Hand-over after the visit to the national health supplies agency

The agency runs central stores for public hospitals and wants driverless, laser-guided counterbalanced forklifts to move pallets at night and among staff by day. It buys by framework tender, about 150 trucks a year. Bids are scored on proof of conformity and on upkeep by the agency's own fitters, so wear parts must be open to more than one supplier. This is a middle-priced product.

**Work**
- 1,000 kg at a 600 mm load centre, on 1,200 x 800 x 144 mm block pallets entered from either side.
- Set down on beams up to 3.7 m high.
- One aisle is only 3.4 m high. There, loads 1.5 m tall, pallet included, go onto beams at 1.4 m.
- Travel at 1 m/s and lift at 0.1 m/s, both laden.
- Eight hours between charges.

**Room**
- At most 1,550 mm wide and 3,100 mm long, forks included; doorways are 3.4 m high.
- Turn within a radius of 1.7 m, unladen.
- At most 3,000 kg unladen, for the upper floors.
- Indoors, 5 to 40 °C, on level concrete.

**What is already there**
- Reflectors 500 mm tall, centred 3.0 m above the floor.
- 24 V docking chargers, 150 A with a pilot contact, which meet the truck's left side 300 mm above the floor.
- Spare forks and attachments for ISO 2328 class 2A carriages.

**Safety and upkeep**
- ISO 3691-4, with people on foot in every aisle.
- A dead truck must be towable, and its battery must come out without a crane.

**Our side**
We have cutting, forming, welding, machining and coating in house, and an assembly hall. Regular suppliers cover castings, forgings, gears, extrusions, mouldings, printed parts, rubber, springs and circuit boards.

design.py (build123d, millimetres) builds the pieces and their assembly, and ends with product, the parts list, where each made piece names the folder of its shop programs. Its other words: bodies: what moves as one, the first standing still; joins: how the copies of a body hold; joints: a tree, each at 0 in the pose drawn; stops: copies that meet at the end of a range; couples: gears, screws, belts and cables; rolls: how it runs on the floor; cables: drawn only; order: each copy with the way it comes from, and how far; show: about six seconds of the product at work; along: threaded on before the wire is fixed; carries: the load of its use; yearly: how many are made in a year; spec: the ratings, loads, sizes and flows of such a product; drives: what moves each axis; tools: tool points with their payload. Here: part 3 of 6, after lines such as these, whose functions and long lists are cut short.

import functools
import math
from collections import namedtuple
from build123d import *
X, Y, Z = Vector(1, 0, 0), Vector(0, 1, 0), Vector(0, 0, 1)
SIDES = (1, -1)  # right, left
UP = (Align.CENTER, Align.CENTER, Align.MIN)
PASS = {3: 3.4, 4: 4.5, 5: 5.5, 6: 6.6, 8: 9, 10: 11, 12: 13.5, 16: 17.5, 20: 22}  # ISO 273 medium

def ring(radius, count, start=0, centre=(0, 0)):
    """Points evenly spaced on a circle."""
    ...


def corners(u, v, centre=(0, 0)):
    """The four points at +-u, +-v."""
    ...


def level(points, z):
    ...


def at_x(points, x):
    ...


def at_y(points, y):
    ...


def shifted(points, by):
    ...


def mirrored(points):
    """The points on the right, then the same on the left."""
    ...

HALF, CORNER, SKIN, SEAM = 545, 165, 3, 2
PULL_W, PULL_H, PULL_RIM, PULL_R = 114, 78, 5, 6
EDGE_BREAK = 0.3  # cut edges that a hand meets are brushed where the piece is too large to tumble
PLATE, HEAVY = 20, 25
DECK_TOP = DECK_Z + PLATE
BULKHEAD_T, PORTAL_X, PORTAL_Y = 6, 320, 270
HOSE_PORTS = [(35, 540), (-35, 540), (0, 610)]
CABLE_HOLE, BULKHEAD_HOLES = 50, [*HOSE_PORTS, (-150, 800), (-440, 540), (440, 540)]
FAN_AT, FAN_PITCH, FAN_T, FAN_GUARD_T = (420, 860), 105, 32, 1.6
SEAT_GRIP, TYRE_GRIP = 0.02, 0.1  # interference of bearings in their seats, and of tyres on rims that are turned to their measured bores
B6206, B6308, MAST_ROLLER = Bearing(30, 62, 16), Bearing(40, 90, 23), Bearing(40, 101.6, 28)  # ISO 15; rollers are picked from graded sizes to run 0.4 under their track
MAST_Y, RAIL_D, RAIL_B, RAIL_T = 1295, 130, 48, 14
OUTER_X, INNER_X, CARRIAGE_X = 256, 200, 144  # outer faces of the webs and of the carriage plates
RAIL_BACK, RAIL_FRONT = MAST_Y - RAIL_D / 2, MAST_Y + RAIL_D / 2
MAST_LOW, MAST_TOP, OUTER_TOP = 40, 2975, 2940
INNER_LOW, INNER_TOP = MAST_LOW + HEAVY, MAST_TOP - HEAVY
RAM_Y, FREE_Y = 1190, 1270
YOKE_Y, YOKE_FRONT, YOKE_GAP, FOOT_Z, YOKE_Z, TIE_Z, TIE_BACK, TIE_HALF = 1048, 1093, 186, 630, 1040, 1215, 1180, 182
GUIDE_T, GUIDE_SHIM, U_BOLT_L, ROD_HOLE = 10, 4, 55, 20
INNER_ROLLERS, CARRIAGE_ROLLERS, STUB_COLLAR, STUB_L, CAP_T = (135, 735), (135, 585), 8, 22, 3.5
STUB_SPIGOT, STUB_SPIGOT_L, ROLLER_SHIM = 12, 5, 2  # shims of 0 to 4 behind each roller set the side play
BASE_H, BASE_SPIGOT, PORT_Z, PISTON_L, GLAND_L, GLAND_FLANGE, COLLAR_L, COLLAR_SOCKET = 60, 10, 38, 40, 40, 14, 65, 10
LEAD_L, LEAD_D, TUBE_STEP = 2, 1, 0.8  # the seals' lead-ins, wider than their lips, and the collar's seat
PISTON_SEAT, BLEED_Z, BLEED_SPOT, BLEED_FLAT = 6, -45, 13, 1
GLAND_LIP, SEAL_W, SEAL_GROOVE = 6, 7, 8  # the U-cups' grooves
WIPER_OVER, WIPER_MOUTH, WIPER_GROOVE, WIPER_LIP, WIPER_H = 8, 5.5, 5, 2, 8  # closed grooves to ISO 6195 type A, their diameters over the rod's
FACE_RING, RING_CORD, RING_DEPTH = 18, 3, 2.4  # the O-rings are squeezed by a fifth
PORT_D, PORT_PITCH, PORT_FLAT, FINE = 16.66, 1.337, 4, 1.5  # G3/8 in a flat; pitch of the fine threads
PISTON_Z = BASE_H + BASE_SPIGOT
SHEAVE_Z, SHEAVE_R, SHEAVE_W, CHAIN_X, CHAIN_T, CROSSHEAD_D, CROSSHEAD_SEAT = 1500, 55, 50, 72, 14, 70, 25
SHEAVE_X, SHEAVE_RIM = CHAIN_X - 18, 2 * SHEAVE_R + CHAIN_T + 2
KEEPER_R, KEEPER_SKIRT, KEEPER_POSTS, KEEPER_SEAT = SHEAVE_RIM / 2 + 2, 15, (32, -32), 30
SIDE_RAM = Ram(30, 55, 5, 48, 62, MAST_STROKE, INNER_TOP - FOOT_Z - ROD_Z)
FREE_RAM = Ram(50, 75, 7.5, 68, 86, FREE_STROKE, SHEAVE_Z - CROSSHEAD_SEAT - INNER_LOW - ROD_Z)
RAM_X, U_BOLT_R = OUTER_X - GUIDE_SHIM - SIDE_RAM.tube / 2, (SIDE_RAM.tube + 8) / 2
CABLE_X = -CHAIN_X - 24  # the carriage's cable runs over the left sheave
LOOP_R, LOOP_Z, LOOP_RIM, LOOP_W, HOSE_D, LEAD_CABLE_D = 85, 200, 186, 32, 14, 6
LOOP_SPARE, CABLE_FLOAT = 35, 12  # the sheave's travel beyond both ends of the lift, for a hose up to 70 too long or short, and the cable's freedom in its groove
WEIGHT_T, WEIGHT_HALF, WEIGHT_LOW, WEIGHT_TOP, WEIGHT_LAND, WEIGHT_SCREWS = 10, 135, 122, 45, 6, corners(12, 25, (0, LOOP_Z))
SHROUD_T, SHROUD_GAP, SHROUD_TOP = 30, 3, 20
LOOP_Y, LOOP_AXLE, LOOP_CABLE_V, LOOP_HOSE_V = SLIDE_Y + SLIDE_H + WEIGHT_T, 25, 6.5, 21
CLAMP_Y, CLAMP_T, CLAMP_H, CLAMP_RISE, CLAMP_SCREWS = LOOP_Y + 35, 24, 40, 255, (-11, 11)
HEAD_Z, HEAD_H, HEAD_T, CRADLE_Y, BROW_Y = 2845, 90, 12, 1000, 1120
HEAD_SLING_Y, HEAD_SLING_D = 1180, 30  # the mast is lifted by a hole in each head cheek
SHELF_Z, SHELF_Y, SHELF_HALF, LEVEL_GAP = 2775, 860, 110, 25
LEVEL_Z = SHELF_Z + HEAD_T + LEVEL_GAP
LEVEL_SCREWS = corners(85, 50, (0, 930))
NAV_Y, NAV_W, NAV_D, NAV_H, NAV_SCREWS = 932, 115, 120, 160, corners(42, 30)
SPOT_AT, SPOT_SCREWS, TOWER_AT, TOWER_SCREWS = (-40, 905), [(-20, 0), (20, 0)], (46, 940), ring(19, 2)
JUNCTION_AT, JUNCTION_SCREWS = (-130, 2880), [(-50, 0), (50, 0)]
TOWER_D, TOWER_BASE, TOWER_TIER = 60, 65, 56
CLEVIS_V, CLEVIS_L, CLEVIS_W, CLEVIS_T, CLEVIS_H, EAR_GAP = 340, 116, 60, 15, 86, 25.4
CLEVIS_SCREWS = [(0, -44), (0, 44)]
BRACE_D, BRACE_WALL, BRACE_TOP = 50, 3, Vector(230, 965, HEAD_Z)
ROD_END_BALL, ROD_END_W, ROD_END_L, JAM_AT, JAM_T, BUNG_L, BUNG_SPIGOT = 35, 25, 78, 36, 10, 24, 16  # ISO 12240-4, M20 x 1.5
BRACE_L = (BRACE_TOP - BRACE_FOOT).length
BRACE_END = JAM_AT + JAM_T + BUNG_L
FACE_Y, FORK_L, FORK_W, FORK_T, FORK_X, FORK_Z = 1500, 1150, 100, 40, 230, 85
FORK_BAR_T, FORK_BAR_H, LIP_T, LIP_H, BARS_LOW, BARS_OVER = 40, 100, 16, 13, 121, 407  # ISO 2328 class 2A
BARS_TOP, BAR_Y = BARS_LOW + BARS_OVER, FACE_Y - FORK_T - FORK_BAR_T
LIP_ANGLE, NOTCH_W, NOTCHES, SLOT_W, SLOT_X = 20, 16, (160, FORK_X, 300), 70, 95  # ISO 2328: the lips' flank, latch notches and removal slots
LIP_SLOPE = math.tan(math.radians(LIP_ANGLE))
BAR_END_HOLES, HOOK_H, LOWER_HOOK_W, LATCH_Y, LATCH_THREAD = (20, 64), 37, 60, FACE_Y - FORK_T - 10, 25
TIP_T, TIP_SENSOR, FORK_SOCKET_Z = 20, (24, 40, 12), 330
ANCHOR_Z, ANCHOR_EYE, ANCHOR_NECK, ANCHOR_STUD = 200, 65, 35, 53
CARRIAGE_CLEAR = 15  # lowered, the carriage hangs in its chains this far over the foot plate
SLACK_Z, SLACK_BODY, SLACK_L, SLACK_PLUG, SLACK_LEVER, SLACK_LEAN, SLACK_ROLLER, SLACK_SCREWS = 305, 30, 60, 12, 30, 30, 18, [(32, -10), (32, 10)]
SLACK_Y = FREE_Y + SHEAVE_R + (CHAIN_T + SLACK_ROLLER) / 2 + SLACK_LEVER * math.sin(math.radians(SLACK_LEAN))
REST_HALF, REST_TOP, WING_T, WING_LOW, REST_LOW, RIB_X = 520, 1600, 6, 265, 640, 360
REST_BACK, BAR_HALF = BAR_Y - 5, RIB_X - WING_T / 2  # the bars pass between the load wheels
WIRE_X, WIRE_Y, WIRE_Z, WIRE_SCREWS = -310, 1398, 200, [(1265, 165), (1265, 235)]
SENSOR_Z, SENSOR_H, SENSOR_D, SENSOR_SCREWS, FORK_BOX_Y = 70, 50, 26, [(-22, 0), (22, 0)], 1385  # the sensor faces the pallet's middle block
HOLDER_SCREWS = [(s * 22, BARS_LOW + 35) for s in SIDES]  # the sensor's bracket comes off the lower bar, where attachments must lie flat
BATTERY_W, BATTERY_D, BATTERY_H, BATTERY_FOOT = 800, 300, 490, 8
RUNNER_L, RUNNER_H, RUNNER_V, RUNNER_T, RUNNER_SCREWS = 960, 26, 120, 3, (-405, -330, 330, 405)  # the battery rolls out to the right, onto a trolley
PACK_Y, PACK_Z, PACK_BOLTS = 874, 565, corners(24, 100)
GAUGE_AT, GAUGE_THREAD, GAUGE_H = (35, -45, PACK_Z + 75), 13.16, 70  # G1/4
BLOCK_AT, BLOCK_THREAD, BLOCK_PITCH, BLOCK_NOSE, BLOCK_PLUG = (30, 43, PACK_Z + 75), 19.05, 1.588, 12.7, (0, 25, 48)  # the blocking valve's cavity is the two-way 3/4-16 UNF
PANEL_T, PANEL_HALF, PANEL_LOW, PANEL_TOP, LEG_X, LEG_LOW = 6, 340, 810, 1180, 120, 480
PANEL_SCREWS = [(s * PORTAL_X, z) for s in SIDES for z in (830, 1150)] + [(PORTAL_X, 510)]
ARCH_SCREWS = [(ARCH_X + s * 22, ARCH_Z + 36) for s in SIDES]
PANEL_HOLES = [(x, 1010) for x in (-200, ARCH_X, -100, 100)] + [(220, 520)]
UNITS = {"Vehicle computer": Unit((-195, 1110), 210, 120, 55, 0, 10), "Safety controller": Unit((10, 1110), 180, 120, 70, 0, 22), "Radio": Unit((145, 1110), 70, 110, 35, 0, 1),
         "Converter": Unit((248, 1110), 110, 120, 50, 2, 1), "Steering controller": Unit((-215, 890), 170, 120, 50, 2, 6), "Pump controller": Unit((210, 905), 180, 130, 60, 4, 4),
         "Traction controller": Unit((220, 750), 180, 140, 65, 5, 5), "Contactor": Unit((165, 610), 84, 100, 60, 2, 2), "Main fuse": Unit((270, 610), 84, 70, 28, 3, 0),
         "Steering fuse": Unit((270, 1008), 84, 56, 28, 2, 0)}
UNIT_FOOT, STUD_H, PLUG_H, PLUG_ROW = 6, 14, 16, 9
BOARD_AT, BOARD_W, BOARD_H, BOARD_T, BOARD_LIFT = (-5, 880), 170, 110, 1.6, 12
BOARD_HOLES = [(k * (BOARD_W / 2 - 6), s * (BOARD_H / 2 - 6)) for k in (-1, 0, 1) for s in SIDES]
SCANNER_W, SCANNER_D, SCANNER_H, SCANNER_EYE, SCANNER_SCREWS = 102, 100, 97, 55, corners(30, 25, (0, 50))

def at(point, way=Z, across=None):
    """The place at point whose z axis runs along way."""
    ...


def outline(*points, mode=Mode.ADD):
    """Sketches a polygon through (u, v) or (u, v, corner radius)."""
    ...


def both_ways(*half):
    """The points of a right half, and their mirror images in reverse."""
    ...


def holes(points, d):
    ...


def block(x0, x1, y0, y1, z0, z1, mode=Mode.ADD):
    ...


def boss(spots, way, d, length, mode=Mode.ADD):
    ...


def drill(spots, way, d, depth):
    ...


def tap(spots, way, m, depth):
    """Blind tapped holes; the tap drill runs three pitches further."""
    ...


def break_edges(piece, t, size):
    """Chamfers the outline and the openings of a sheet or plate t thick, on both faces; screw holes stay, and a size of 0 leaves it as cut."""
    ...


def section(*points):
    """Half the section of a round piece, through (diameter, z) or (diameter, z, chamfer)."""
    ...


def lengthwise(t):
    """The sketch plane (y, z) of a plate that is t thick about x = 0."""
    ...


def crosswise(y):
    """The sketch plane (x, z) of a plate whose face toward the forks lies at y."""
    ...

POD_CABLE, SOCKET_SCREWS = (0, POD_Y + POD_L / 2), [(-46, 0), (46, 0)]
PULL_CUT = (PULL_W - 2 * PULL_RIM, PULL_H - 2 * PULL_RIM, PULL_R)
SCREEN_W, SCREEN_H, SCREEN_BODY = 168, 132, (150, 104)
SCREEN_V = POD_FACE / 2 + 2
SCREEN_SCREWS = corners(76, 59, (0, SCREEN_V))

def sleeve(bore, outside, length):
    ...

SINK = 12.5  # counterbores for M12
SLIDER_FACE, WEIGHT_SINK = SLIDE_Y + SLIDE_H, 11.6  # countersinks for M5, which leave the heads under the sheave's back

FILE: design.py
def make_hose_weight():
    """Screwed to the slider, it carries the sheave and its keeper. The three pull 40 N on each leg of the hose.."""
    with BuildPart() as weight:
        with BuildSketch(crosswise(LOOP_Y)):
            outline(*both_ways((WEIGHT_HALF, LOOP_Z - WEIGHT_LOW, 30), (WEIGHT_HALF, LOOP_Z + WEIGHT_TOP, 10)))
            holes([(0, LOOP_Z)], 8)
        extrude(amount=WEIGHT_T)
        with Locations(*[at(p, Y) for p in at_y(WEIGHT_SCREWS, LOOP_Y)]):
            CounterSinkHole(PASS[5] / 2, WEIGHT_SINK / 2, WEIGHT_T, 90)
    return weight.part


def make_hose_keeper():
    """Closes both grooves round the sheave's lower half, too narrowly for the cable to pass.."""
    half, room = WEIGHT_HALF - WEIGHT_LAND, LOOP_RIM + 2 * SHROUD_GAP
    with BuildPart() as keeper:
        with BuildSketch(crosswise(LOOP_Y + SHROUD_T)):
            outline(*both_ways((half, LOOP_Z - WEIGHT_LOW + WEIGHT_LAND, 30 - WEIGHT_LAND), (half, LOOP_Z + SHROUD_TOP, 8)))
            holes([(0, LOOP_Z)], room)
            outline(*both_ways((room / 2, LOOP_Z), (room / 2 + 4, LOOP_Z + SHROUD_TOP)), mode=Mode.SUBTRACT)
        extrude(amount=SHROUD_T)
    return keeper.part


LOOP_SEATS = [(2 * (LOOP_R - free) - d, v - (d + 1) / 2, v + (d + 1) / 2) for d, v, free in ((LEAD_CABLE_D, LOOP_CABLE_V, CABLE_FLOAT), (HOSE_D, LOOP_HOSE_V, 0))]
LOOP_BORE, LOOP_SINK, LOOP_PLAY = 10.1, 18, 0.2


def make_hose_sheave():
    """It hangs on the hose alone: the cable floats in a deeper groove, whatever the hose's length does under pressure. z = 0 on the weight.."""
    grooves = [p for d, z0, z1 in LOOP_SEATS for p in ((LOOP_RIM, z0), (d, z0), (d, z1), (LOOP_RIM, z1))]
    with BuildPart() as sheave:
        revolve(section((LOOP_BORE, LOOP_PLAY), (LOOP_RIM, LOOP_PLAY, 1), *grooves, (LOOP_RIM, LOOP_W, 1), (LOOP_SINK, LOOP_W), (LOOP_SINK, LOOP_AXLE - LOOP_PLAY), (LOOP_BORE, LOOP_AXLE - LOOP_PLAY)), Axis.Z)
    return sheave.part


def make_hose_bracket():
    """Holds one end of the loop, reaching over the weight: one stands on the upper yoke, one on the foot plate. y = 0 at its screws.."""
    back, front, low, top = YOKE_Y - CLAMP_Y, YOKE_FRONT - CLAMP_Y, CLAMP_RISE - CLAMP_H / 2, CLAMP_RISE + CLAMP_H / 2
    with BuildPart() as bracket:
        with BuildSketch(lengthwise(WING_T)):
            outline((back, 0), (front, 0), (front, low, 20), (9, low, 5), (9, top, 5), (back, top, 40))
            holes([(0, CLAMP_RISE + z) for z in CLAMP_SCREWS], PASS[6])
        extrude(amount=WING_T)
    return bracket.part


def make_hose_clamp():
    """Its two halves are drawn as one."""
    with BuildPart() as clamp:
        block(-CLAMP_T / 2, CLAMP_T / 2, LOOP_Y, CLAMP_Y + 7, -CLAMP_H / 2, CLAMP_H / 2)
        for d, v in ((LEAD_CABLE_D, LOOP_CABLE_V), (HOSE_D, LOOP_HOSE_V)):
            drill([(0, LOOP_Y + v, -CLAMP_H / 2)], Z, d, CLAMP_H)
        drill([(-CLAMP_T / 2, CLAMP_Y, z) for z in CLAMP_SCREWS], X, 6, CLAMP_T)
    return clamp.part


def make_head_cheek(edge_break=EDGE_BREAK):
    with BuildPart() as cheek:
        with BuildSketch(lengthwise(PLATE)):
            rear, low, high = BRACE_TOP.Y - 40, HEAD_Z - HEAD_H / 2, HEAD_Z + HEAD_H / 2
            outline((rear, low, 35), (RAIL_FRONT - 10, low, 8), (RAIL_FRONT - 10, high, 8), (rear, high, 35))
            holes([(BRACE_TOP.Y, HEAD_Z)], 20.5)
            holes([(HEAD_SLING_Y, HEAD_Z)], HEAD_SLING_D)
        extrude(amount=PLATE)
        break_edges(cheek, PLATE, edge_break)
    return cheek.part


def make_brow_plate(edge_break=EDGE_BREAK):
    with BuildPart() as brow:
        with BuildSketch(crosswise(BROW_Y + HEAD_T)):
            outline(*both_ways((OUTER_X, HEAD_Z - HEAD_H / 2), (OUTER_X, MAST_TOP, 25)))
            holes(shifted(JUNCTION_SCREWS, JUNCTION_AT), 5)
        extrude(amount=HEAD_T)
        break_edges(brow, HEAD_T, edge_break)
    return brow.part


def make_cradle(edge_break=EDGE_BREAK):
    """The V that hangs the scanner's shelf between the head cheeks."""
    with BuildPart() as cradle:
        with BuildSketch(crosswise(CRADLE_Y + HEAD_T)):
            outline(*both_ways((SHELF_HALF + 10, SHELF_Z - 20, 10), (OUTER_X, HEAD_Z - 5), (OUTER_X, 2950, 20), (205, 2950, 10), (85, LEVEL_Z - 5, 20)))
        extrude(amount=HEAD_T)
        break_edges(cradle, HEAD_T, edge_break)
    return cradle.part


def make_shelf():
    with BuildPart() as shelf:
        with BuildSketch(Plane.XY.offset(SHELF_Z)):
            outline(*both_ways((SHELF_HALF, SHELF_Y, 15), (SHELF_HALF, CRADLE_Y)))
            holes(LEVEL_SCREWS, 8)
            holes(shifted(SPOT_SCREWS, SPOT_AT) + shifted(TOWER_SCREWS, TOWER_AT), PASS[5])
        extrude(amount=HEAD_T)
    return shelf.part


def make_levelling_plate():
    with BuildPart() as plate:
        with BuildSketch(Plane.XY.offset(LEVEL_Z)):
            outline(*both_ways((100, SHELF_Y, 10), (100, CRADLE_Y - 4, 10)))
            holes(LEVEL_SCREWS, PASS[8])
            holes(shifted(NAV_SCREWS, (0, NAV_Y)), PASS[6])
        extrude(amount=CLEVIS_T)
    return plate.part


FOOT_DRAINS = [(s * 110, FREE_Y) for s in SIDES]


def make_foot_plate(edge_break=EDGE_BREAK):
    """The inner mast's lower tie, under the free-lift ram."""
    with BuildPart() as plate:
        with BuildSketch(Plane.XY.offset(MAST_LOW)):
            outline(*both_ways((TIE_HALF, RAIL_BACK - 28, 20), (TIE_HALF, RAIL_BACK), (INNER_X, RAIL_BACK), (INNER_X, RAIL_FRONT + 8, 6)))
            holes([(0, FREE_Y)], PASS[12])
            holes(FOOT_DRAINS, 8)
        extrude(amount=HEAVY)
        break_edges(plate, HEAVY, edge_break)
        drill([(0, FREE_Y, MAST_LOW)], Z, 20, SINK)
    return plate.part


def make_anchor_tie():
    """The inner mast's middle tie: it steadies the free-lift ram and takes the chains' fixed ends."""
    with BuildPart() as tie:
        with BuildSketch(Plane.XY.offset(TIE_Z)):
            outline(*both_ways((TIE_HALF, TIE_BACK, 20), (TIE_HALF, RAIL_BACK), (112, RAIL_BACK), (100, RAIL_BACK + 14), (58, RAIL_BACK + 14), (58, FREE_Y + 58, 50)))
            holes([(0, FREE_Y)], FREE_RAM.tube + 1)
            holes(mirrored([(CHAIN_X, FREE_Y - SHEAVE_R)]), PASS[16])
            holes([(CABLE_X, FREE_Y - SHEAVE_R)], 11)
        extrude(amount=HEAVY)
    return tie.part


def make_top_tie(edge_break=EDGE_BREAK):
    """The side rams push on it, and their rods float in its holes. It leaves the tracks open, so that the carriage can be lifted out."""
    web, flange = INNER_X - RAIL_T + 1, RAIL_BACK + RAIL_T - 1
    with BuildPart() as tie:
        with BuildSketch(Plane.XY.offset(INNER_TOP)):
            outline(*both_ways((OUTER_X - 4, RAM_Y - 32, 25), (OUTER_X - 4, RAIL_BACK), (INNER_X + 14, RAIL_FRONT + 6, 10), (web, RAIL_FRONT + 6, 4), (web, flange, 4)))
            holes(mirrored([(RAM_X, RAM_Y)]), ROD_HOLE)
        extrude(amount=HEAVY)
        break_edges(tie, HEAVY, edge_break)
    return tie.part


def make_roller_stub():
    """Its spigot finds a drilled hole before it is welded.."""
    end, spigot = STUB_COLLAR + STUB_L, STUB_SPIGOT - 0.1
    with BuildPart() as stub:
        revolve(section((0, -STUB_SPIGOT_L), (spigot, -STUB_SPIGOT_L, 0.5), (spigot, 0), (56, 0, 2), (56, STUB_COLLAR, 0.5), (MAST_ROLLER.bore - 0.04, STUB_COLLAR), (MAST_ROLLER.bore - 0.04, end, 1), (0, end)), Axis.Z)
        tap([(0, 0, end)], -Z, 10, 20)
    return stub.part


CAP_SINK, CAP_SPIGOT = 2, 5.5  # the screw lies under the wear; the spigot clears the stub with all shims out


def make_thrust_cap():
    """Keeps the roller on its stub and takes side thrust on the rail's web; z = 0 on the roller's face."""
    low = -CAP_SPIGOT
    with BuildPart() as cap:
        revolve(section((PASS[10], low), (MAST_ROLLER.bore - 0.2, low, 0.5), (MAST_ROLLER.bore - 0.2, 0), (56, 0), (56, CAP_T, 1), (22.4 + 2 * CAP_SINK, CAP_T), (PASS[10], CAP_T - CAP_SINK - (22.4 - PASS[10]) / 2)), Axis.Z)
    return cap.part


# ---------------------------------------------------------------- single-acting rams; z = 0 under the base
def bore_of(ram):
    return ram.tube - 2 * ram.wall


def collar_top(ram):
    return PISTON_Z + PISTON_L + ram.stroke + GLAND_L


def tube_length(ram):
    return collar_top(ram) - COLLAR_L + COLLAR_SOCKET - BASE_H


def ram_tube(ram):
    """Its upper end is ground true to the bore for the collar, and has the piston's lead-in."""
    bore, top, seat = bore_of(ram), tube_length(ram), ram.tube - TUBE_STEP
    shoulder = top - COLLAR_SOCKET - 2
    with BuildPart() as tube:
        revolve(section((bore, 0), (ram.tube, 0), (ram.tube, shoulder), (seat, shoulder), (seat, top), (bore + LEAD_D, top), (bore, top - LEAD_L)), Axis.Z)
    return tube.part


def ram_base(ram):
    top = BASE_H + BASE_SPIGOT
    with BuildPart() as base:
        revolve(section((0, 0), (ram.tube, 0, 1), (ram.tube, BASE_H, 2), (bore_of(ram) - 0.4, BASE_H), (bore_of(ram) - 0.4, top, 1), (0, top)), Axis.Z)
        tap([(0, 0, 0)], Z, 12, 18)
        drill([(0, 0, top)], -Z, 11, top - PORT_Z + 4)
        drill([(0, -ram.tube / 2, PORT_Z)], Y, 15.25, ram.tube / 2)
        drill([(0, PORT_FLAT - ram.tube / 2, PORT_Z)], Y, PORT_D, 14)
        block(-ram.tube, ram.tube, -ram.tube, PORT_FLAT - ram.tube / 2, 0, BASE_H, Mode.SUBTRACT)
    return base.part


def ram_collar(ram):
    """Welded over the tube's end; the recess at its mouth holds the O-ring, and the thread runs out in a relief. z = 0 on its top."""
    socket, seat, relief = COLLAR_SOCKET - COLLAR_L, ram.tube - TUBE_STEP + 0.1, ram.thread + 1
    with BuildPart() as collar:
        revolve(section((seat, -COLLAR_L, 0.5), (ram.collar, -COLLAR_L, 1), (ram.collar, 0, 1), (ram.thread + 7.4, 0), (ram.thread + 7.4, -RING_DEPTH), (ram.thread, -RING_DEPTH),
                        (ram.thread, -GLAND_L), (relief, -GLAND_L), (relief, socket), (seat, socket)), Axis.Z)
    return collar.part


SEAL_LOW = GLAND_LIP - GLAND_L
SEAL_TOP = SEAL_LOW + SEAL_GROOVE
WIPER_TOP = GLAND_FLANGE - WIPER_LIP
WIPER_LOW = WIPER_TOP - WIPER_GROOVE


def ram_gland(ram):
    """Guides the rod; the U-cup sits in a closed groove near its lower end, and the wiper in another, under a lip of its flange. z = 0 under the flange."""
    guide, lip, groove, mouth, heel = ram.rod + 0.1, ram.rod + 2, ram.rod + 10, ram.rod + WIPER_MOUTH, ram.rod + WIPER_OVER
    with BuildPart() as gland:
        revolve(section((lip, -GLAND_L, 0.5), (ram.thread, -GLAND_L, 1.2), (ram.thread, -8), (ram.thread - 2.4, -8), (ram.thread - 2.4, -4), (ram.thread, -4), (ram.thread, 0), (ram.collar, 0), (ram.collar, GLAND_FLANGE, 1),
                        (mouth, GLAND_FLANGE), (mouth, WIPER_TOP), (heel, WIPER_TOP), (heel, WIPER_LOW), (guide, WIPER_LOW), (guide, SEAL_TOP), (groove, SEAL_TOP), (groove, SEAL_LOW), (lip, SEAL_LOW)), Axis.Z)
        drill(level(ring(ram.collar / 2 - 7, 2), GLAND_FLANGE), -Z, 5.5, 6)  # for a pin spanner
    return gland.part


def make_wiper(ram):
    """Its heel snaps into the gland's groove; its lip stands out of the mouth, and is drawn into the rod that it presses on."""
    heel, neck, high = ram.rod + WIPER_OVER, ram.rod + WIPER_MOUTH - 0.5, WIPER_GROOVE - 0.2
    with BuildPart() as wiper:
        revolve(section((ram.rod + 2, 0), (heel, 0), (heel, high), (neck, high), (neck, high + 1), (ram.rod + 1, WIPER_H), (ram.rod - FLARE, WIPER_H), (ram.rod + 2, high)), Axis.Z)
    return wiper.part


def ram_rod(ram):
    """Its upper end leads the gland's seals on."""
    with BuildPart() as rod:
        revolve(section((0, 0), (ram.rod, 0), (ram.rod, ram.length - LEAD_L), (ram.rod - LEAD_D, ram.length), (0, ram.length)), Axis.Z)
        tap([(0, 0, 0)], Z, 12, 26)
        tap([(0, 0, ram.length)], -Z, 12, 26)
    return rod.part

PISTON_SINK, PISTON_SEAL_Z, PISTON_RECESS, FLARE = 14, 5, 2, 0.8


def recess_of(ram):
    return round(0.8 * bore_of(ram))


def ram_piston(ram, *groove):
    """Centred on the rod's foot by a socket, it guides it and ends the stroke."""
    fit, socket, floor = bore_of(ram) - 0.3, ram.rod + 0.05, PISTON_L - PISTON_SEAT
    with BuildPart() as piston:
        revolve(section((recess_of(ram), 0), (fit, 0, 1), *groove, (fit, PISTON_L, 0.5), (socket, PISTON_L), (socket, floor), (PASS[12], floor), (PASS[12], PISTON_SINK), (21, PISTON_SINK),
                        (21, PISTON_RECESS), (recess_of(ram), PISTON_RECESS)), Axis.Z)
    return piston.part


def make_side_tube():
    return ram_tube(SIDE_RAM)


def make_side_base():
    return ram_base(SIDE_RAM)


def make_side_collar():
    """A screw just under the gland lets the air out."""
    spot = [(SIDE_RAM.collar / 2, 0, BLEED_Z)]
    with BuildPart() as collar:
        add(ram_collar(SIDE_RAM))
        drill(spot, -X, BLEED_SPOT, BLEED_FLAT)
        drill(spot, -X, 6, 10)
    return collar.part


def make_side_gland():
    return ram_gland(SIDE_RAM)


def make_side_rod():
    return ram_rod(SIDE_RAM)


def make_side_piston():
    """Oil passes through its two holes, so the rod works as a plunger."""
    with BuildPart() as piston:
        add(ram_piston(SIDE_RAM))
        drill(level(ring((SIDE_RAM.rod + bore_of(SIDE_RAM)) / 4, 2), 0), Z, 4.5, PISTON_L)
    return piston.part


def make_centre_tube():
    return ram_tube(FREE_RAM)


def make_centre_base():
    return ram_base(FREE_RAM)


def make_centre_collar():
    with BuildPart() as collar:
        add(ram_collar(FREE_RAM))
        drill([(0, -FREE_RAM.collar / 2, BLEED_Z)], Y, 4, 12)  # vents the room above the piston, clear of its seal's way
    return collar.part


def make_centre_gland():
    return ram_gland(FREE_RAM)


def make_centre_rod():
    return ram_rod(FREE_RAM)


def make_centre_piston():
    """A U-cup seals it in the bore, and an O-ring under the rod closes the screw's hole."""
    fit, floor, top = bore_of(FREE_RAM) - 0.3, bore_of(FREE_RAM) - 10, PISTON_SEAL_Z + SEAL_GROOVE
    with BuildPart() as piston:
        add(ram_piston(FREE_RAM, (fit, PISTON_SEAL_Z), (floor, PISTON_SEAL_Z), (floor, top), (fit, top)))
        drill([(0, 0, PISTON_L - PISTON_SEAT)], -Z, FACE_RING + 2 * RING_CORD, RING_DEPTH)
    return piston.part


CLIP_X = SHEAVE_X + SHEAVE_W
CROSSHEAD_SINK, CHAIN_SEAT, CABLE_SEAT, KEEPER_SPOT, KEEPER_THREAD = 13, (4, 32), (38, 46), 18, 20


def make_crosshead():
    """Along z, with a journal for a sheave at each end; the flat on -x sits on the rod."""
    half = [(0, CLIP_X + 5), (B6206.bore, CLIP_X + 5, 1), (B6206.bore, CLIP_X + 1.6), (28.6, CLIP_X + 1.6), (28.6, CLIP_X), (B6206.bore, CLIP_X), (B6206.bore, SHEAVE_X), (38, SHEAVE_X), (38, SHEAVE_X - 4), (CROSSHEAD_D, SHEAVE_X - 4, 2)]
    with BuildPart() as head:
        revolve(section(*half, *[(p[0], -p[1], *p[2:]) for p in reversed(half)]), Axis.Z)
        block(-CROSSHEAD_D, -CROSSHEAD_SEAT, -CROSSHEAD_D, CROSSHEAD_D, -SHEAVE_X, SHEAVE_X, Mode.SUBTRACT)
        drill([(CROSSHEAD_D / 2, 0, 0)], -X, PASS[12], CROSSHEAD_D)
        drill([(CROSSHEAD_D / 2, 0, 0)], -X, 20, CROSSHEAD_D / 2 - CROSSHEAD_SINK)
        drill([(KEEPER_SEAT, 0, z) for z in KEEPER_POSTS], X, KEEPER_SPOT, CROSSHEAD_D / 2)
        tap([(KEEPER_SEAT, 0, z) for z in KEEPER_POSTS], -X, 8, KEEPER_THREAD)
    return head.part


def make_chain_keeper():
    """Folded round the upper half of both sheaves, 2 off their rims: neither a slack chain nor the cable can climb out."""
    slant, bend, width = math.tan(math.radians(22.5)), SKIN + 1, 2 * (CLIP_X + 2)
    with BuildPart() as keeper:
        with BuildSketch(lengthwise(width)):
            for r, corner, mode in ((KEEPER_R + SKIN, bend + SKIN, Mode.ADD), (KEEPER_R, bend, Mode.SUBTRACT)):
                outline(*both_ways((r, -KEEPER_SKIRT), (r, r * slant, corner), (r * slant, r, corner)), mode=mode)
        extrude(amount=width)
        drill([(x, 0, KEEPER_R) for x in KEEPER_POSTS], Z, PASS[8], SKIN)
    return keeper.part


def make_sheave():
    """A flat seat for the leaf chain, between flanges that stand over its back, and a narrow groove for the carriage's cable."""
    seat, rim, cable, wide = 2 * SHEAVE_R - CHAIN_T, SHEAVE_RIM, 2 * SHEAVE_R - 6, B6206.width
    bore, groove = B6206.outside - SEAT_GRIP, lambda d, z0, z1: [(rim, z0), (d, z0), (d, z1), (rim, z1)]
    with BuildPart() as sheave:
        revolve(section((bore, 0, 0.5), (rim, 0, 1), *groove(seat, *CHAIN_SEAT), *groove(cable, *CABLE_SEAT), (rim, SHEAVE_W, 1), (bore, SHEAVE_W, 0.5),
                        (bore, SHEAVE_W - wide), (55, SHEAVE_W - wide), (55, wide), (bore, wide)), Axis.Z)
    return sheave.part


# ---------------------------------------------------------------- tie rods
def make_tie_rod_tube():
    with BuildPart() as tube:
        with BuildSketch():
            Circle(BRACE_D / 2)
            Circle(BRACE_D / 2 - BRACE_WALL, mode=Mode.SUBTRACT)
        extrude(amount=BRACE_L - 2 * BRACE_END)
    return tube.part


def make_bung():
    spigot = BRACE_D - 2 * BRACE_WALL - 0.4
    with BuildPart() as bung:
        revolve(section((20, 0), (36, 0), (BRACE_D, BUNG_L - 10), (BRACE_D, BUNG_L), (spigot, BUNG_L), (spigot, BUNG_L + BUNG_SPIGOT, 1), (20, BUNG_L + BUNG_SPIGOT)), Axis.Z)
    return bung.part


def make_clevis_base():
    with BuildPart() as base:
        with BuildSketch():
            RectangleRounded(CLEVIS_W, CLEVIS_L, 6)
            holes(CLEVIS_SCREWS, PASS[12])
        extrude(amount=CLEVIS_T)
    return base.part


def make_clevis_ear():
    with BuildPart() as ear:
        with BuildSketch(lengthwise(HEAD_T)):
            outline(*both_ways((30, CLEVIS_T), (30, CLEVIS_H + 28, 26)))
            holes([(0, CLEVIS_H)], 20.5)
        extrude(amount=HEAD_T)
    return ear.part


BRACE_SPACER_L = OUTER_X - BRACE_TOP.X - ROD_END_W / 2


def make_tie_rod_spacer():
    return sleeve(20.5, 27, BRACE_SPACER_L)


def make_rod_end():
    """The eye about the origin, its bore along x, the stud along +z."""
    with BuildPart() as eye:
        boss([(-9, 0, 0)], X, 50, 18)
        revolve(section((0, 20), (17.5, 20), (20, 31), (20, ROD_END_L, 1), (0, ROD_END_L)), Axis.Z)
        Sphere(ROD_END_BALL / 2 + 0.03, mode=Mode.SUBTRACT)
    return eye.part


def make_rod_end_ball():
    with BuildPart() as ball:
        Sphere(ROD_END_BALL / 2)
        Box(ROD_END_BALL, ROD_END_BALL, ROD_END_W, mode=Mode.INTERSECT)
        Cylinder(10, ROD_END_W, mode=Mode.SUBTRACT)
    return ball.part


# ================================================================ carriage
def make_carriage_plate(edge_break=EDGE_BREAK):
    back, low, top = RAIL_BACK + 22, INNER_LOW + CARRIAGE_CLEAR, CARRIAGE_ROLLERS[1] + 45
    with BuildPart() as plate:
        with BuildSketch(lengthwise(HEAVY)):
            outline((back, low), (RAIL_FRONT, low), (BAR_Y, BARS_LOW + 20), (BAR_Y, BARS_TOP - 20), (RAIL_FRONT - 20, top, 20), (back, top, 30))
            holes([(MAST_Y + 45, 370)], 70)
            holes([(MAST_Y, z) for z in CARRIAGE_ROLLERS], STUB_SPIGOT)
            holes(shifted(SLACK_SCREWS, (SLACK_Y, SLACK_Z)), 5)
        extrude(amount=HEAVY)
        break_edges(plate, HEAVY, edge_break)
    return plate.part


LIP_FOOT = (FORK_BAR_T - LIP_T - LIP_H * LIP_SLOPE, FORK_BAR_H - LIP_H)


def fork_bar(places, width):
    """ISO 2328 class 2 bar, with gaps of this width in its lip."""
    with BuildPart() as bar:
        with BuildSketch(lengthwise(2 * BAR_HALF)):
            outline((0, 0), (FORK_BAR_T, 0), (FORK_BAR_T, FORK_BAR_H), (FORK_BAR_T - LIP_T, FORK_BAR_H), LIP_FOOT, (0, FORK_BAR_H - LIP_H))
        extrude(amount=2 * BAR_HALF)
        for s in SIDES:
            for x in places:
                block(s * x - width / 2, s * x + width / 2, 0, FORK_BAR_T, FORK_BAR_H - LIP_H, FORK_BAR_H, Mode.SUBTRACT)
            tap([(s * BAR_HALF, FORK_BAR_T / 2, z) for z in BAR_END_HOLES], -s * X, 12, 24)
    return bar.part


def make_fork_bar():
    """The forks hang on it, and latch in its notches."""
    with BuildPart() as bar:
        add(fork_bar(NOTCHES, NOTCH_W))
        block(-NOTCH_W / 2, NOTCH_W / 2, 0, FORK_BAR_T, FORK_BAR_H - LIP_H, FORK_BAR_H, Mode.SUBTRACT)  # locates attachments
        tap([(WIRE_X, 0, 30)], Y, 6, 14)
    return bar.part


def make_lower_fork_bar():
    """A fork's lower hook comes out through one of its slots."""
    with BuildPart() as bar:
        add(fork_bar([SLOT_X], SLOT_W))
        tap([(x, FORK_BAR_T, BARS_LOW + FORK_BAR_H - z) for x, z in HOLDER_SCREWS], -Y, 6, 14)
    return bar.part


def make_sensor_bracket():
    """Hangs the pallet sensor under the lower bar, behind the forks' faces.."""
    with BuildPart() as bracket:
        with BuildSketch(crosswise(BAR_Y + FORK_BAR_T + WING_T)):
            outline(*both_ways((36, SENSOR_Z - SENSOR_H / 2, 6), (36, BARS_LOW + 50, 6)))
            holes(HOLDER_SCREWS, PASS[6])
            holes(shifted(SENSOR_SCREWS, (0, SENSOR_Z)), 5)
        extrude(amount=WING_T)
    return bracket.part


def make_anchor_plate():
    half = CARRIAGE_X - HEAVY
    with BuildPart() as plate:
        with BuildSketch(Plane.XY.offset(ANCHOR_Z)):
            outline(*both_ways((half, FREE_Y + 32), (half, BAR_Y)))
            outline(*both_ways((63, FREE_Y), (63, FREE_Y + 63, 55)), mode=Mode.SUBTRACT)
            holes(mirrored([(CHAIN_X, FREE_Y + SHEAVE_R)]), PASS[16])
        extrude(amount=HEAVY)
        tap(level(shifted(JUNCTION_SCREWS, (0, FORK_BOX_Y)), ANCHOR_Z + HEAVY), -Z, 5, 12)
    return plate.part


RIB_SCREWS = [(BAR_Y + FORK_BAR_T / 2, z) for h in BAR_END_HOLES for z in (BARS_TOP - FORK_BAR_H + h, BARS_LOW + FORK_BAR_H - h)]


def make_backrest_wing(edge_break=EDGE_BREAK):
    """Stiffens the panel's edge from behind; nothing stands before the forks' faces."""
    with BuildPart() as wing:
        with BuildSketch(lengthwise(WING_T)):
            outline((REST_BACK, WING_LOW, 15), (FACE_Y, WING_LOW, 4), (FACE_Y, REST_TOP + 5, 4), (REST_BACK, REST_TOP + 5, 8))
            with Locations(*[((REST_BACK + FACE_Y) / 2, REST_TOP - 335 - 185 * k) for k in range(5)]):
                SlotOverall(50, 28, rotation=90, mode=Mode.SUBTRACT)
        extrude(amount=WING_T)
        break_edges(wing, WING_T, edge_break)
    return wing.part


def make_backrest_panel(edge_break=EDGE_BREAK):
    """One sheet, flush with the forks' faces: folded back at the top, and cut away round the forks."""
    bend, back, half = SKIN + 1, FACE_Y - SKIN, REST_HALF - WING_T
    with BuildPart() as panel:
        with BuildSketch(lengthwise(2 * half)):
            outline((back, WING_LOW + 5), (FACE_Y, WING_LOW + 5), (FACE_Y, REST_TOP, bend + SKIN), (BAR_Y, REST_TOP), (BAR_Y, REST_TOP - SKIN), (back, REST_TOP - SKIN, bend))
        extrude(amount=2 * half)
        with BuildSketch(crosswise(FACE_Y)):
            outline(*both_ways((BAR_HALF, WING_LOW), (BAR_HALF, REST_LOW, 20)))
        extrude(amount=SKIN, mode=Mode.SUBTRACT)
        break_edges(panel, SKIN, edge_break)
    return panel.part


def make_backrest_rib(edge_break=EDGE_BREAK):
    """Screwed to the ends of both bars, it carries the panel and keeps the forks from sliding off."""
    back, low, top = FACE_Y - SKIN, BARS_LOW + 10, REST_TOP - 12
    with BuildPart() as rib:
        with BuildSketch(lengthwise(WING_T)):
            outline((REST_BACK, low, 8), (back, low, 8), (back, top), (back - 25, top), (REST_BACK, REST_TOP - 120))
            holes(RIB_SCREWS, PASS[12])
        extrude(amount=WING_T)
        break_edges(rib, WING_T, edge_break)
    return rib.part


def tip_pocket(back=0, mode=Mode.ADD):
    w, deep, h = TIP_SENSOR
    block(-w / 2, w / 2, FACE_Y + FORK_L - deep, FACE_Y + FORK_L - back, FORK_Z - (TIP_T + h) / 2, FORK_Z - (TIP_T - h) / 2, mode)


def make_fork():
    """Forged fork, ISO 2328 class 2A, with its two hooks; the tip sensor's lead runs inside it to a socket behind the shank."""
    tip, under, shank, lip, toe = FACE_Y + FORK_L, FORK_Z - FORK_T, FACE_Y - FORK_T, FACE_Y - FORK_T - LIP_T, LIP_H - 1
    with BuildPart() as fork:
        with BuildSketch(lengthwise(FORK_W)):
            outline((shank, under, 45), (tip - 550, under), (tip, FORK_Z - TIP_T), (tip, FORK_Z), (FACE_Y, FORK_Z, 15), (FACE_Y, BARS_TOP + HOOK_H, 12), (BAR_Y + 2, BARS_TOP + HOOK_H), (BAR_Y + 2, BARS_TOP - toe),
                    (lip - toe * LIP_SLOPE, BARS_TOP - toe), (lip, BARS_TOP), (shank, BARS_TOP))
        extrude(amount=FORK_W)
        with BuildSketch(lengthwise(LOWER_HOOK_W)):
            outline((shank, BARS_LOW - 1), (lip, BARS_LOW - 1), (lip - toe * LIP_SLOPE, BARS_LOW - 1 + toe), (BAR_Y + 6, BARS_LOW - 1 + toe), (BAR_Y + 6, BARS_LOW - 26), (shank, BARS_LOW - 26))
        extrude(amount=LOWER_HOOK_W)
        with BuildSketch():
            for s in SIDES:
                outline((s * FORK_W / 2, tip - 90), (s * FORK_W / 2, tip), (s * 25, tip))
        extrude(amount=FORK_Z, mode=Mode.SUBTRACT)
        drill([(0, LATCH_Y, BARS_TOP + HOOK_H)], -Z, NOTCH_W, HOOK_H + LIP_H)
        drill([(0, LATCH_Y, BARS_TOP + HOOK_H)], -Z, 20, LATCH_THREAD + 3)
        boss([(0, shank, FORK_SOCKET_Z)], -Y, 14, 8)
        tip_pocket(mode=Mode.SUBTRACT)
    return fork.part


def make_tip_sensor():
    """Looks ahead from a pocket in the fork's tip, at any height."""
    with BuildPart() as sensor:
        tip_pocket(2)
        boss([(x, FACE_Y + FORK_L - 2, FORK_Z - TIP_T / 2) for x in (-5, 5)], Y, 8, 1)
    return sensor.part


def make_fork_latch():
    """Its sprung pin stands in a notch of the upper bar, and is lifted by the knob; drawn as one, simplified. z = 0 on the hook."""
    pin, low = NOTCH_W - 0.4, 1 - HOOK_H - LIP_H
    with BuildPart() as latch:
        revolve(section((0, low), (pin, low, 1), (pin, -LATCH_THREAD), (20, -LATCH_THREAD, 0.6), (20, 0), (14, 0), (14, 18), (32, 22), (32, 30, 2), (0, 30)), Axis.Z)
        with BuildSketch():
            RegularPolygon(12, 6, major_radius=False)
        extrude(amount=8)
    return latch.part


def make_chain_anchor():
    """An M16 stud whose combed head takes the leaf chain's last pin; a nut on each side of the plate sets the chain's length. z = 0 on the plate."""
    with BuildPart() as anchor:
        with BuildSketch(lengthwise(26)):
            outline(*both_ways((11, ANCHOR_NECK), (11, ANCHOR_EYE + 11, 10)))
        extrude(amount=26)
        for x in (-6, 6):
            block(x - 2.2, x + 2.2, -11, 11, ANCHOR_EYE - 12, ANCHOR_EYE + 11, Mode.SUBTRACT)
        boss([(-15, 0, ANCHOR_EYE)], X, 6, 30)
        boss([(0, 0, ANCHOR_NECK)], -Z, 16, ANCHOR_NECK + ANCHOR_STUD)
    return anchor.part


SLACK_REACH = CARRIAGE_X - HEAVY - CHAIN_X


def make_chain_switch():
    """z = 0 on the carriage plate, and runs along the lever's shaft; the socket is on +x."""
    half = SLACK_BODY / 2
    with BuildPart() as switch:
        with BuildSketch():
            outline((-half, -half, 3), (SLACK_L, -half, 3), (SLACK_L, half, 3), (-half, half, 3))
            holes(SLACK_SCREWS, PASS[5])
        extrude(amount=SLACK_BODY)
        boss([(0, 0, SLACK_BODY)], Z, 8, SLACK_REACH - SLACK_BODY - 5)
        boss([(SLACK_L, 0, half)], X, 12, SLACK_PLUG)
    return switch.part


def make_chain_switch_lever():
    """Along +x, with its roller in the chain's plane; drawn as one."""
    with BuildPart() as lever:
        with BuildSketch(Plane.XY.offset(SLACK_REACH - 10)):
            with Locations((SLACK_LEVER / 2, 0)):
                SlotCenterToCenter(SLACK_LEVER, 14)
            holes([(0, 0)], 8)
        extrude(amount=5)
        boss([(SLACK_LEVER, 0, SLACK_REACH - 5)], Z, SLACK_ROLLER, 10)
    return lever.part


def make_pallet():
    """Block pallet, 1200 x 800 x 144, entered from its long side; z = 0 under its cross boards, y = 0 at its near side."""
    with BuildPart() as pallet:
        for x in (527.5 * k / 3 for k in range(-3, 4)):
            block(x - 72.5, x + 72.5, 0, 800, 22, 44)
        for y in (50, 400, 750):
            block(-600, 600, y - 50, y + 50, 0, 22)
        for x in (-527.5, 0, 527.5):
            block(x - 72.5, x + 72.5, 0, 800, -100, -78)
            for y in (50, 400, 750):
                block(x - 72.5, x + 72.5, y - 50, y + 50, -78, 0)
    return pallet.part

# ================================================================ controls
def unit_screws(unit):
    points = corners(unit.w / 2 - 8, unit.h / 2 - 7)
    return points if unit.w > 150 else points[::3]


def in_row(unit, count, v):
    return [((k - (count - 1) / 2) * min(32, (unit.w - 20) / count), v) for k in range(count)]


def studs_of(unit):
    return in_row(unit, unit.studs, -unit.h / 5 if unit.plugs else 0)


def plugs_of(unit):
    if unit.plugs > 10:
        return in_row(unit, PLUG_ROW, -unit.h / 5) + in_row(unit, PLUG_ROW, unit.h / 5) + in_row(unit, unit.plugs - 2 * PLUG_ROW, 0)
    return in_row(unit, unit.plugs, unit.h / 5 if unit.studs else -unit.h / 5)


def make_electronics_plate():
    with BuildPart() as plate:
        with BuildSketch(crosswise(PORTAL_Y)):
            outline((-PANEL_HALF, PANEL_LOW, 10), (LEG_X, PANEL_LOW, 20), (LEG_X, LEG_LOW, 10), (PANEL_HALF, LEG_LOW, 10), (PANEL_HALF, PANEL_TOP, 10), (-PANEL_HALF, PANEL_TOP, 10))
            holes(PANEL_SCREWS, PASS[8])
            holes(PANEL_HOLES, CABLE_HOLE)
            holes([p for unit in UNITS.values() for p in shifted(unit_screws(unit), unit.at)] + ARCH_SCREWS, 5)
            holes(shifted(BOARD_HOLES, BOARD_AT), 3)
        extrude(amount=PANEL_T)
    return plate.part


def make_relay_board():
    with BuildPart() as board:
        with BuildSketch():
            RectangleRounded(BOARD_W, BOARD_H, 3)
            holes(BOARD_HOLES, 3.2)
        extrude(amount=BOARD_T)
    return board.part


def make_unit(name, fins=0):
    """A bought controller on its foot plate, with power studs and keyed plugs on its face."""
    unit = UNITS[name]
    with BuildPart() as case:
        with BuildSketch():
            RectangleRounded(unit.w, unit.h, 5)
            holes(unit_screws(unit), PASS[5])
        extrude(amount=UNIT_FOOT)
        with BuildSketch():
            RectangleRounded(unit.w - 4, unit.h - 28, 6)
        extrude(amount=unit.deep)
        chamfer(case.faces().sort_by(Axis.Z)[-1].edges(), 2)
        for k in range(fins):
            block(8 - unit.w / 2, unit.w / 2 - 8, 8 * k, 8 * k + 4, unit.deep - 10, unit.deep, Mode.SUBTRACT)
        if unit.studs:
            boss(level(studs_of(unit), unit.deep), Z, 18, 4)
            boss(level(studs_of(unit), unit.deep), Z, 8, STUD_H)
        for x, y in plugs_of(unit):
            block(x - 8, x + 8, y - 7, y + 7, unit.deep, unit.deep + PLUG_H)
    return case.part


BATTERY_PLUG, BATTERY_DATA, CHARGE_STUDS = Vector(BATTERY_W / 2 + 20, -60, 186), (-100, 400), [(80, 180), (80, 220), (80, 260)]


def make_battery():
    """z = 0 on the rollers; the main and data sockets are on the right end and the charging terminals on the left, each just behind a door."""
    with BuildPart() as battery:
        with BuildSketch():
            RectangleRounded(BATTERY_W + 90, BATTERY_D - 40, 10)
        extrude(amount=BATTERY_FOOT)
        with BuildSketch():
            RectangleRounded(BATTERY_W, BATTERY_D, 10)
        extrude(amount=BATTERY_H)
        with BuildSketch(Plane.XY.offset(BATTERY_H - 30)):
            RectangleRounded(BATTERY_W + 8, BATTERY_D + 8, 14)
        extrude(amount=30)
        for s in SIDES:
            block(s * BATTERY_W / 2, s * (BATTERY_W / 2 + 30), -70, 70, 330, 345)  # pull handles
            block(s * BATTERY_W / 2, s * (BATTERY_W / 2 + 20), -58, 58, 330, 345, Mode.SUBTRACT)
        x, y, z = BATTERY_PLUG
        block(x - 20, x + 20, y, y + 60, z - 36, z + 36)
        block(x - 12, x + 12, y, y + 18, z - 30, z + 30, Mode.SUBTRACT)
        boss(at_x(CHARGE_STUDS, -BATTERY_W / 2), -X, 16, 18)
        boss(at_x([BATTERY_DATA], BATTERY_W / 2), X, 16, 18)
        block(70, 100, -20, 20, 4 - RUNNER_H, 0)  # meets the stop screw while the battery still lies steady on its rollers
    return battery.part


def make_roller_track():
    """Channel with eleven rollers and a guide on +y; the rollers are drawn fast in it."""
    guide, roller = BATTERY_D / 2 + 1 - RUNNER_V, 22
    with BuildPart() as track:
        block(-RUNNER_L / 2, RUNNER_L / 2, -25, guide + RUNNER_T, 0, RUNNER_T)
        for y, high in ((-25, RUNNER_H - 4), (25 - RUNNER_T, RUNNER_H - 4), (guide, RUNNER_H + 20)):
            block(-RUNNER_L / 2, RUNNER_L / 2, y, y + RUNNER_T, 0, high)
        boss([(90 * k, RUNNER_T - 25, RUNNER_H - roller / 2) for k in range(-5, 6)], Y, roller, 50 - 2 * RUNNER_T)
        drill([(x, 0, 0) for x in RUNNER_SCREWS], Z, PASS[8], RUNNER_T)
    return track.part


def make_battery_plug():
    with BuildPart() as plug:
        block(-34, 34, -30, 0, -15, 15)
        block(-30, 30, 0, 16, -12 - SEAT_GRIP / 2, 12 + SEAT_GRIP / 2)
        boss([(x, -30, 0) for x in (-10, 10)], -Y, 18, 8)
    return plug.part


MANIFOLD_X, MANIFOLD_Y, PACK_END = 60, 65, 295
PUMP_STUDS = [(255, y, PACK_Z + 78) for y in (-18, 18)]


def make_power_pack():
    """Valve block with its foot and three pressure ports, the motor on its right, the tank with the gear pump on its left."""
    with BuildPart() as pack:
        block(-MANIFOLD_X, MANIFOLD_X, -MANIFOLD_Y, MANIFOLD_Y, DECK_TOP, PACK_Z + 75)
        block(-40, 40, -112, 112, DECK_TOP, DECK_TOP + 12)
        drill(level(PACK_BOLTS, DECK_TOP), Z, PASS[10], 12)
        boss(at_y(HOSE_PORTS, MANIFOLD_Y), Y, 22, 24)
        boss([(20, 0, PACK_Z + 75)], Z, 38, 60)  # proportional lowering valve
        boss([(-30, -25, PACK_Z + 75), (-30, 25, PACK_Z + 75)], Z, 24, 28)  # relief and check valves
        boss([(MANIFOLD_X, 0, PACK_Z)], X, 120, PACK_END - MANIFOLD_X)
        boss([(x, 0, PACK_Z) for x in (MANIFOLD_X, PACK_END - 90)], X, 126, 20)
        boss(PUMP_STUDS, -Z, 10, 24)
        with BuildSketch(Plane.YZ.offset(-PACK_END)):
            with Locations((0, PACK_Z + 20)):
                RectangleRounded(180, 230, 30)
        extrude(amount=PACK_END - MANIFOLD_X)
        boss([(-230, 0, PACK_Z + 135)], Z, 46, 26)  # breather cap
        drill([GAUGE_AT], -Z, GAUGE_THREAD, 15)
        drill([BLOCK_AT], -Z, BLOCK_THREAD, 15)
        drill([BLOCK_AT], -Z, BLOCK_NOSE, 30)
    return pack.part


def make_blocking_valve():
    """A seat valve between the rams and the lowering valve, which its spring shuts whenever its coil is dead. The knob opens it by hand."""
    x, y, z = BLOCK_PLUG
    with BuildPart() as valve:
        revolve(section((0, -28), (BLOCK_NOSE - 0.1, -28, 0.5), (BLOCK_NOSE - 0.1, -12), (BLOCK_THREAD, -12, 0.8), (BLOCK_THREAD, 0), (16, 0), (16, 10), (36, 10, 1), (36, 55, 1), (12, 55), (12, 62),
                        (18, 62), (18, 72, 1), (0, 72)), Axis.Z)
        with BuildSketch():
            RegularPolygon(12, 6, major_radius=False)
        extrude(amount=8)
        block(x - 10, x + 10, y - 12, y + 7, z - 24, z)
    return valve.part


def make_pressure_sensor():
    """On the rams' side of the check valve, it weighs the load."""
    with BuildPart() as sensor:
        revolve(section((0, -12), (GAUGE_THREAD, -12, 0.6), (GAUGE_THREAD, 0), (20, 0), (20, GAUGE_H - 14, 1), (12, GAUGE_H - 14), (12, GAUGE_H), (0, GAUGE_H)), Axis.Z)
        with BuildSketch():
            RegularPolygon(11, 6, major_radius=False)
        extrude(amount=12)
    return sensor.part


def make_burst_valve():
    """Elbow with a hose-burst valve: G3/8 along -z, the hose's nipple along +x."""
    with BuildPart() as valve:
        with BuildSketch():
            RegularPolygon(11, 6, major_radius=False, rotation=30)
        extrude(amount=34)
        boss([(0, 0, 0)], -Z, PORT_D, 12)
        boss([(0, 0, 22)], X, 18, 34)
    return valve.part


def make_navigation_scanner():
    with BuildPart() as scanner:
        with BuildSketch():
            outline(*both_ways((NAV_W / 2, -NAV_D / 2, 40), (NAV_W / 2, NAV_D / 2, 12)))
        extrude(amount=NAV_H)
        chamfer(scanner.faces().sort_by(Axis.Z)[-1].edges(), 4)
        drill(level(NAV_SCREWS, 0), Z, 6, 12)
        boss([(0, NAV_D / 2, 60)], Y, 16, 14)
    return scanner.part


def make_scanner_window():
    with BuildPart() as window:
        revolve(section((0, 0), (96, 0), (86, 36), (90, 36), (90, 42, 2), (0, 42)), Axis.Z)
    return window.part


def make_safety_scanner():
    """Hung head down; z = 0 at the top of its window. It sees all round but for the 90 degrees about +y, where its post stands."""
    with BuildPart() as scanner:
        with BuildSketch():
            outline(*both_ways((SCANNER_W / 2, -SCANNER_D / 2, 30), (SCANNER_W / 2, SCANNER_D / 2, 4)))
        extrude(amount=SCANNER_H)
        revolve(section((0, 0), (0, -SCANNER_EYE), (94, -SCANNER_EYE, 2), (94, 8 - SCANNER_EYE), (88, 8 - SCANNER_EYE), (72, 0)), Axis.Z)
        with BuildSketch():
            outline(*both_ways((20, 20), (38, 38), (38, SCANNER_D / 2, 4)))
        extrude(amount=-SCANNER_EYE)
        drill(at_y(SCANNER_SCREWS, SCANNER_D / 2), -Y, 6, 12)
        boss([(0, 0, SCANNER_H)], Z, 16, 12)
    return scanner.part


def make_spot_lamp():
    """Hangs from z = 0 and shines toward -y."""
    with BuildPart() as lamp:
        with BuildSketch(crosswise(35)):
            with Locations((0, -60)):
                RectangleRounded(100, 84, 10)
        extrude(amount=70)
        block(-30, 30, -12, 12, -20, 0)
        drill(level(SPOT_SCREWS, 0), -Z, 5, 12)
        boss([(0, -35, -60)], -Y, 66, 4)
        boss([(0, 35, -60)], Y, 14, 12)
    return lamp.part


def socket_at(z):
    """Each module of the tower plugs into the one above."""
    return [(TOWER_D - 10, z), (TOWER_D - 10, z + 6), (0, z + 6)]


def make_tower_base():
    with BuildPart() as base:
        revolve(section((0, 0), (TOWER_D - 8, 0), (TOWER_D - 8, -25), (TOWER_D, -30), (TOWER_D, -TOWER_BASE), *socket_at(-TOWER_BASE)), Axis.Z)
        drill(level(TOWER_SCREWS, 0), -Z, 5, 12)
        boss([(0, 20, -45)], Y, 14, 22)
    return base.part


def make_tower_tier():
    with BuildPart() as tier:
        revolve(section(*reversed(socket_at(0)), (TOWER_D, 0, 1.5), (TOWER_D, -TOWER_TIER, 1.5), *socket_at(-TOWER_TIER)), Axis.Z)
    return tier.part


def make_flanged_box(w, h, deep, screws, m):
    """A small bought unit with two screw ears."""
    with BuildPart() as box:
        with BuildSketch():
            RectangleRounded(w, h, 5)
            holes(screws, PASS[m])
        extrude(amount=UNIT_FOOT)
        with BuildSketch():
            RectangleRounded(*((w - 28, h) if screws[0][0] else (w, h - 28)), 5)
        extrude(amount=deep)
        chamfer(box.faces().sort_by(Axis.Z)[-1].edges(), 2)
    return box.part


def make_wire_encoder():
    """Drum housing and encoder on a bracket; x = 0 on the mast lug."""
    with BuildPart() as encoder:
        block(-UNIT_FOOT, 0, WIRE_SCREWS[0][0] - 14, WIRE_Y, WIRE_Z - 50, WIRE_Z + 50)
        boss([(0, WIRE_Y - 42, WIRE_Z)], -X, 100, 50)
        boss([(0, WIRE_Y - 42, WIRE_Z)], -X, 58, 74)
        boss([(WIRE_X + OUTER_X + PLATE, WIRE_Y, WIRE_Z)], Z, 14, 60)
        drill(at_x(WIRE_SCREWS, 0), -X, PASS[6], UNIT_FOOT)
    return encoder.part


def make_eye_bolt():
    with BuildPart() as eye:
        boss([(0, -3, BAR_Y - WIRE_Y)], Y, 24, 6)
        drill([(0, -3, BAR_Y - WIRE_Y)], Y, 12, 6)
        revolve(section((0, -10), (6, -10), (6, 0), (16, 0), (8, 12), (0, 12)), Axis.Z)
    return eye.part


def make_flush_pull():
    with BuildPart() as pull:
        with BuildSketch():
            RectangleRounded(PULL_W, PULL_H, PULL_R + 2)
        extrude(amount=2)
        with BuildSketch():
            RectangleRounded(*PULL_CUT)
        extrude(amount=-18)
        with BuildSketch(Plane.XY.offset(2)):
            RectangleRounded(PULL_CUT[0] - 6, PULL_CUT[1] - 6, PULL_R - 2)
        extrude(amount=-18, mode=Mode.SUBTRACT)
        block(3 - PULL_CUT[0] / 2, PULL_CUT[0] / 2 - 3, PULL_CUT[1] / 2 - 22, PULL_CUT[1] / 2 - 2, -1, 2)  # the lip that fingers pull on
    return pull.part


def make_display():
    with BuildPart() as display:
        with BuildSketch():
            RectangleRounded(SCREEN_W, SCREEN_H, 6)
            holes(shifted(SCREEN_SCREWS, (0, -SCREEN_V)), 3.2)
        extrude(amount=5)
        block(-70, 70, -48, 48, 4, 5, Mode.SUBTRACT)
        block(0.5 - SCREEN_BODY[0] / 2, SCREEN_BODY[0] / 2 - 0.5, 0.5 - SCREEN_BODY[1] / 2, SCREEN_BODY[1] / 2 - 0.5, -16, 0)
    return display.part


def make_panel_head(*top):
    """What stands above the panel of a 22 mm switch, on its threaded barrel."""
    with BuildPart() as head:
        revolve(section((0, -16), (22, -16), (22, 0), *top), Axis.Z)
    return head.part


def make_key_switch():
    with BuildPart() as switch:
        add(make_panel_head((60, 0), (60, 5, 2), (32, 5), (30, 16, 1), (0, 16)))
        block(-11, 11, -2, 2, 16, 36)
    return switch.part


def make_contact_block():
    """Ring nut with the contacts under it; z = 0 behind the panel."""
    with BuildPart() as contacts:
        boss([(0, 0, 0)], -Z, 30, 16)
        block(-15, 15, -20, 20, -46, -16)
        drill([(0, 0, 0)], -Z, 22, 15)
    return contacts.part


def make_pendant_socket():
    with BuildPart() as socket:
        with BuildSketch():
            RectangleRounded(114, 96, 10)
            holes(SOCKET_SCREWS, PASS[5])
        extrude(amount=6)
        with BuildSketch():
            RectangleRounded(72, 80, 12)  # the flap
        extrude(amount=26, taper=6)
        boss([(0, 0, 0)], -Z, 23, 30)
    return socket.part


def make_fan_frame():
    with BuildPart() as frame:
        with BuildSketch():
            RectangleRounded(120, 120, 7)
            holes([(0, 0)], 115.6)
            holes(corners(FAN_PITCH / 2, FAN_PITCH / 2), 4.3)
        extrude(amount=FAN_T)
        with Locations(Rot(0, 0, 45), Rot(0, 0, -45)):
            Box(120, 5, 3, align=UP)
        Cylinder(21, 3, align=UP)
    return frame.part


def make_fan_rotor():
    with BuildPart() as rotor:
        boss([(0, 0, 3.05)], Z, 42, FAN_T - 5)
        with Locations(*[Rot(0, 0, 360 * k / 7) * Pos(37, 0, FAN_T / 2 + 1) * Rot(40, 0, 0) for k in range(7)]):
            Box(38, 22, 1.5)
    return rotor.part
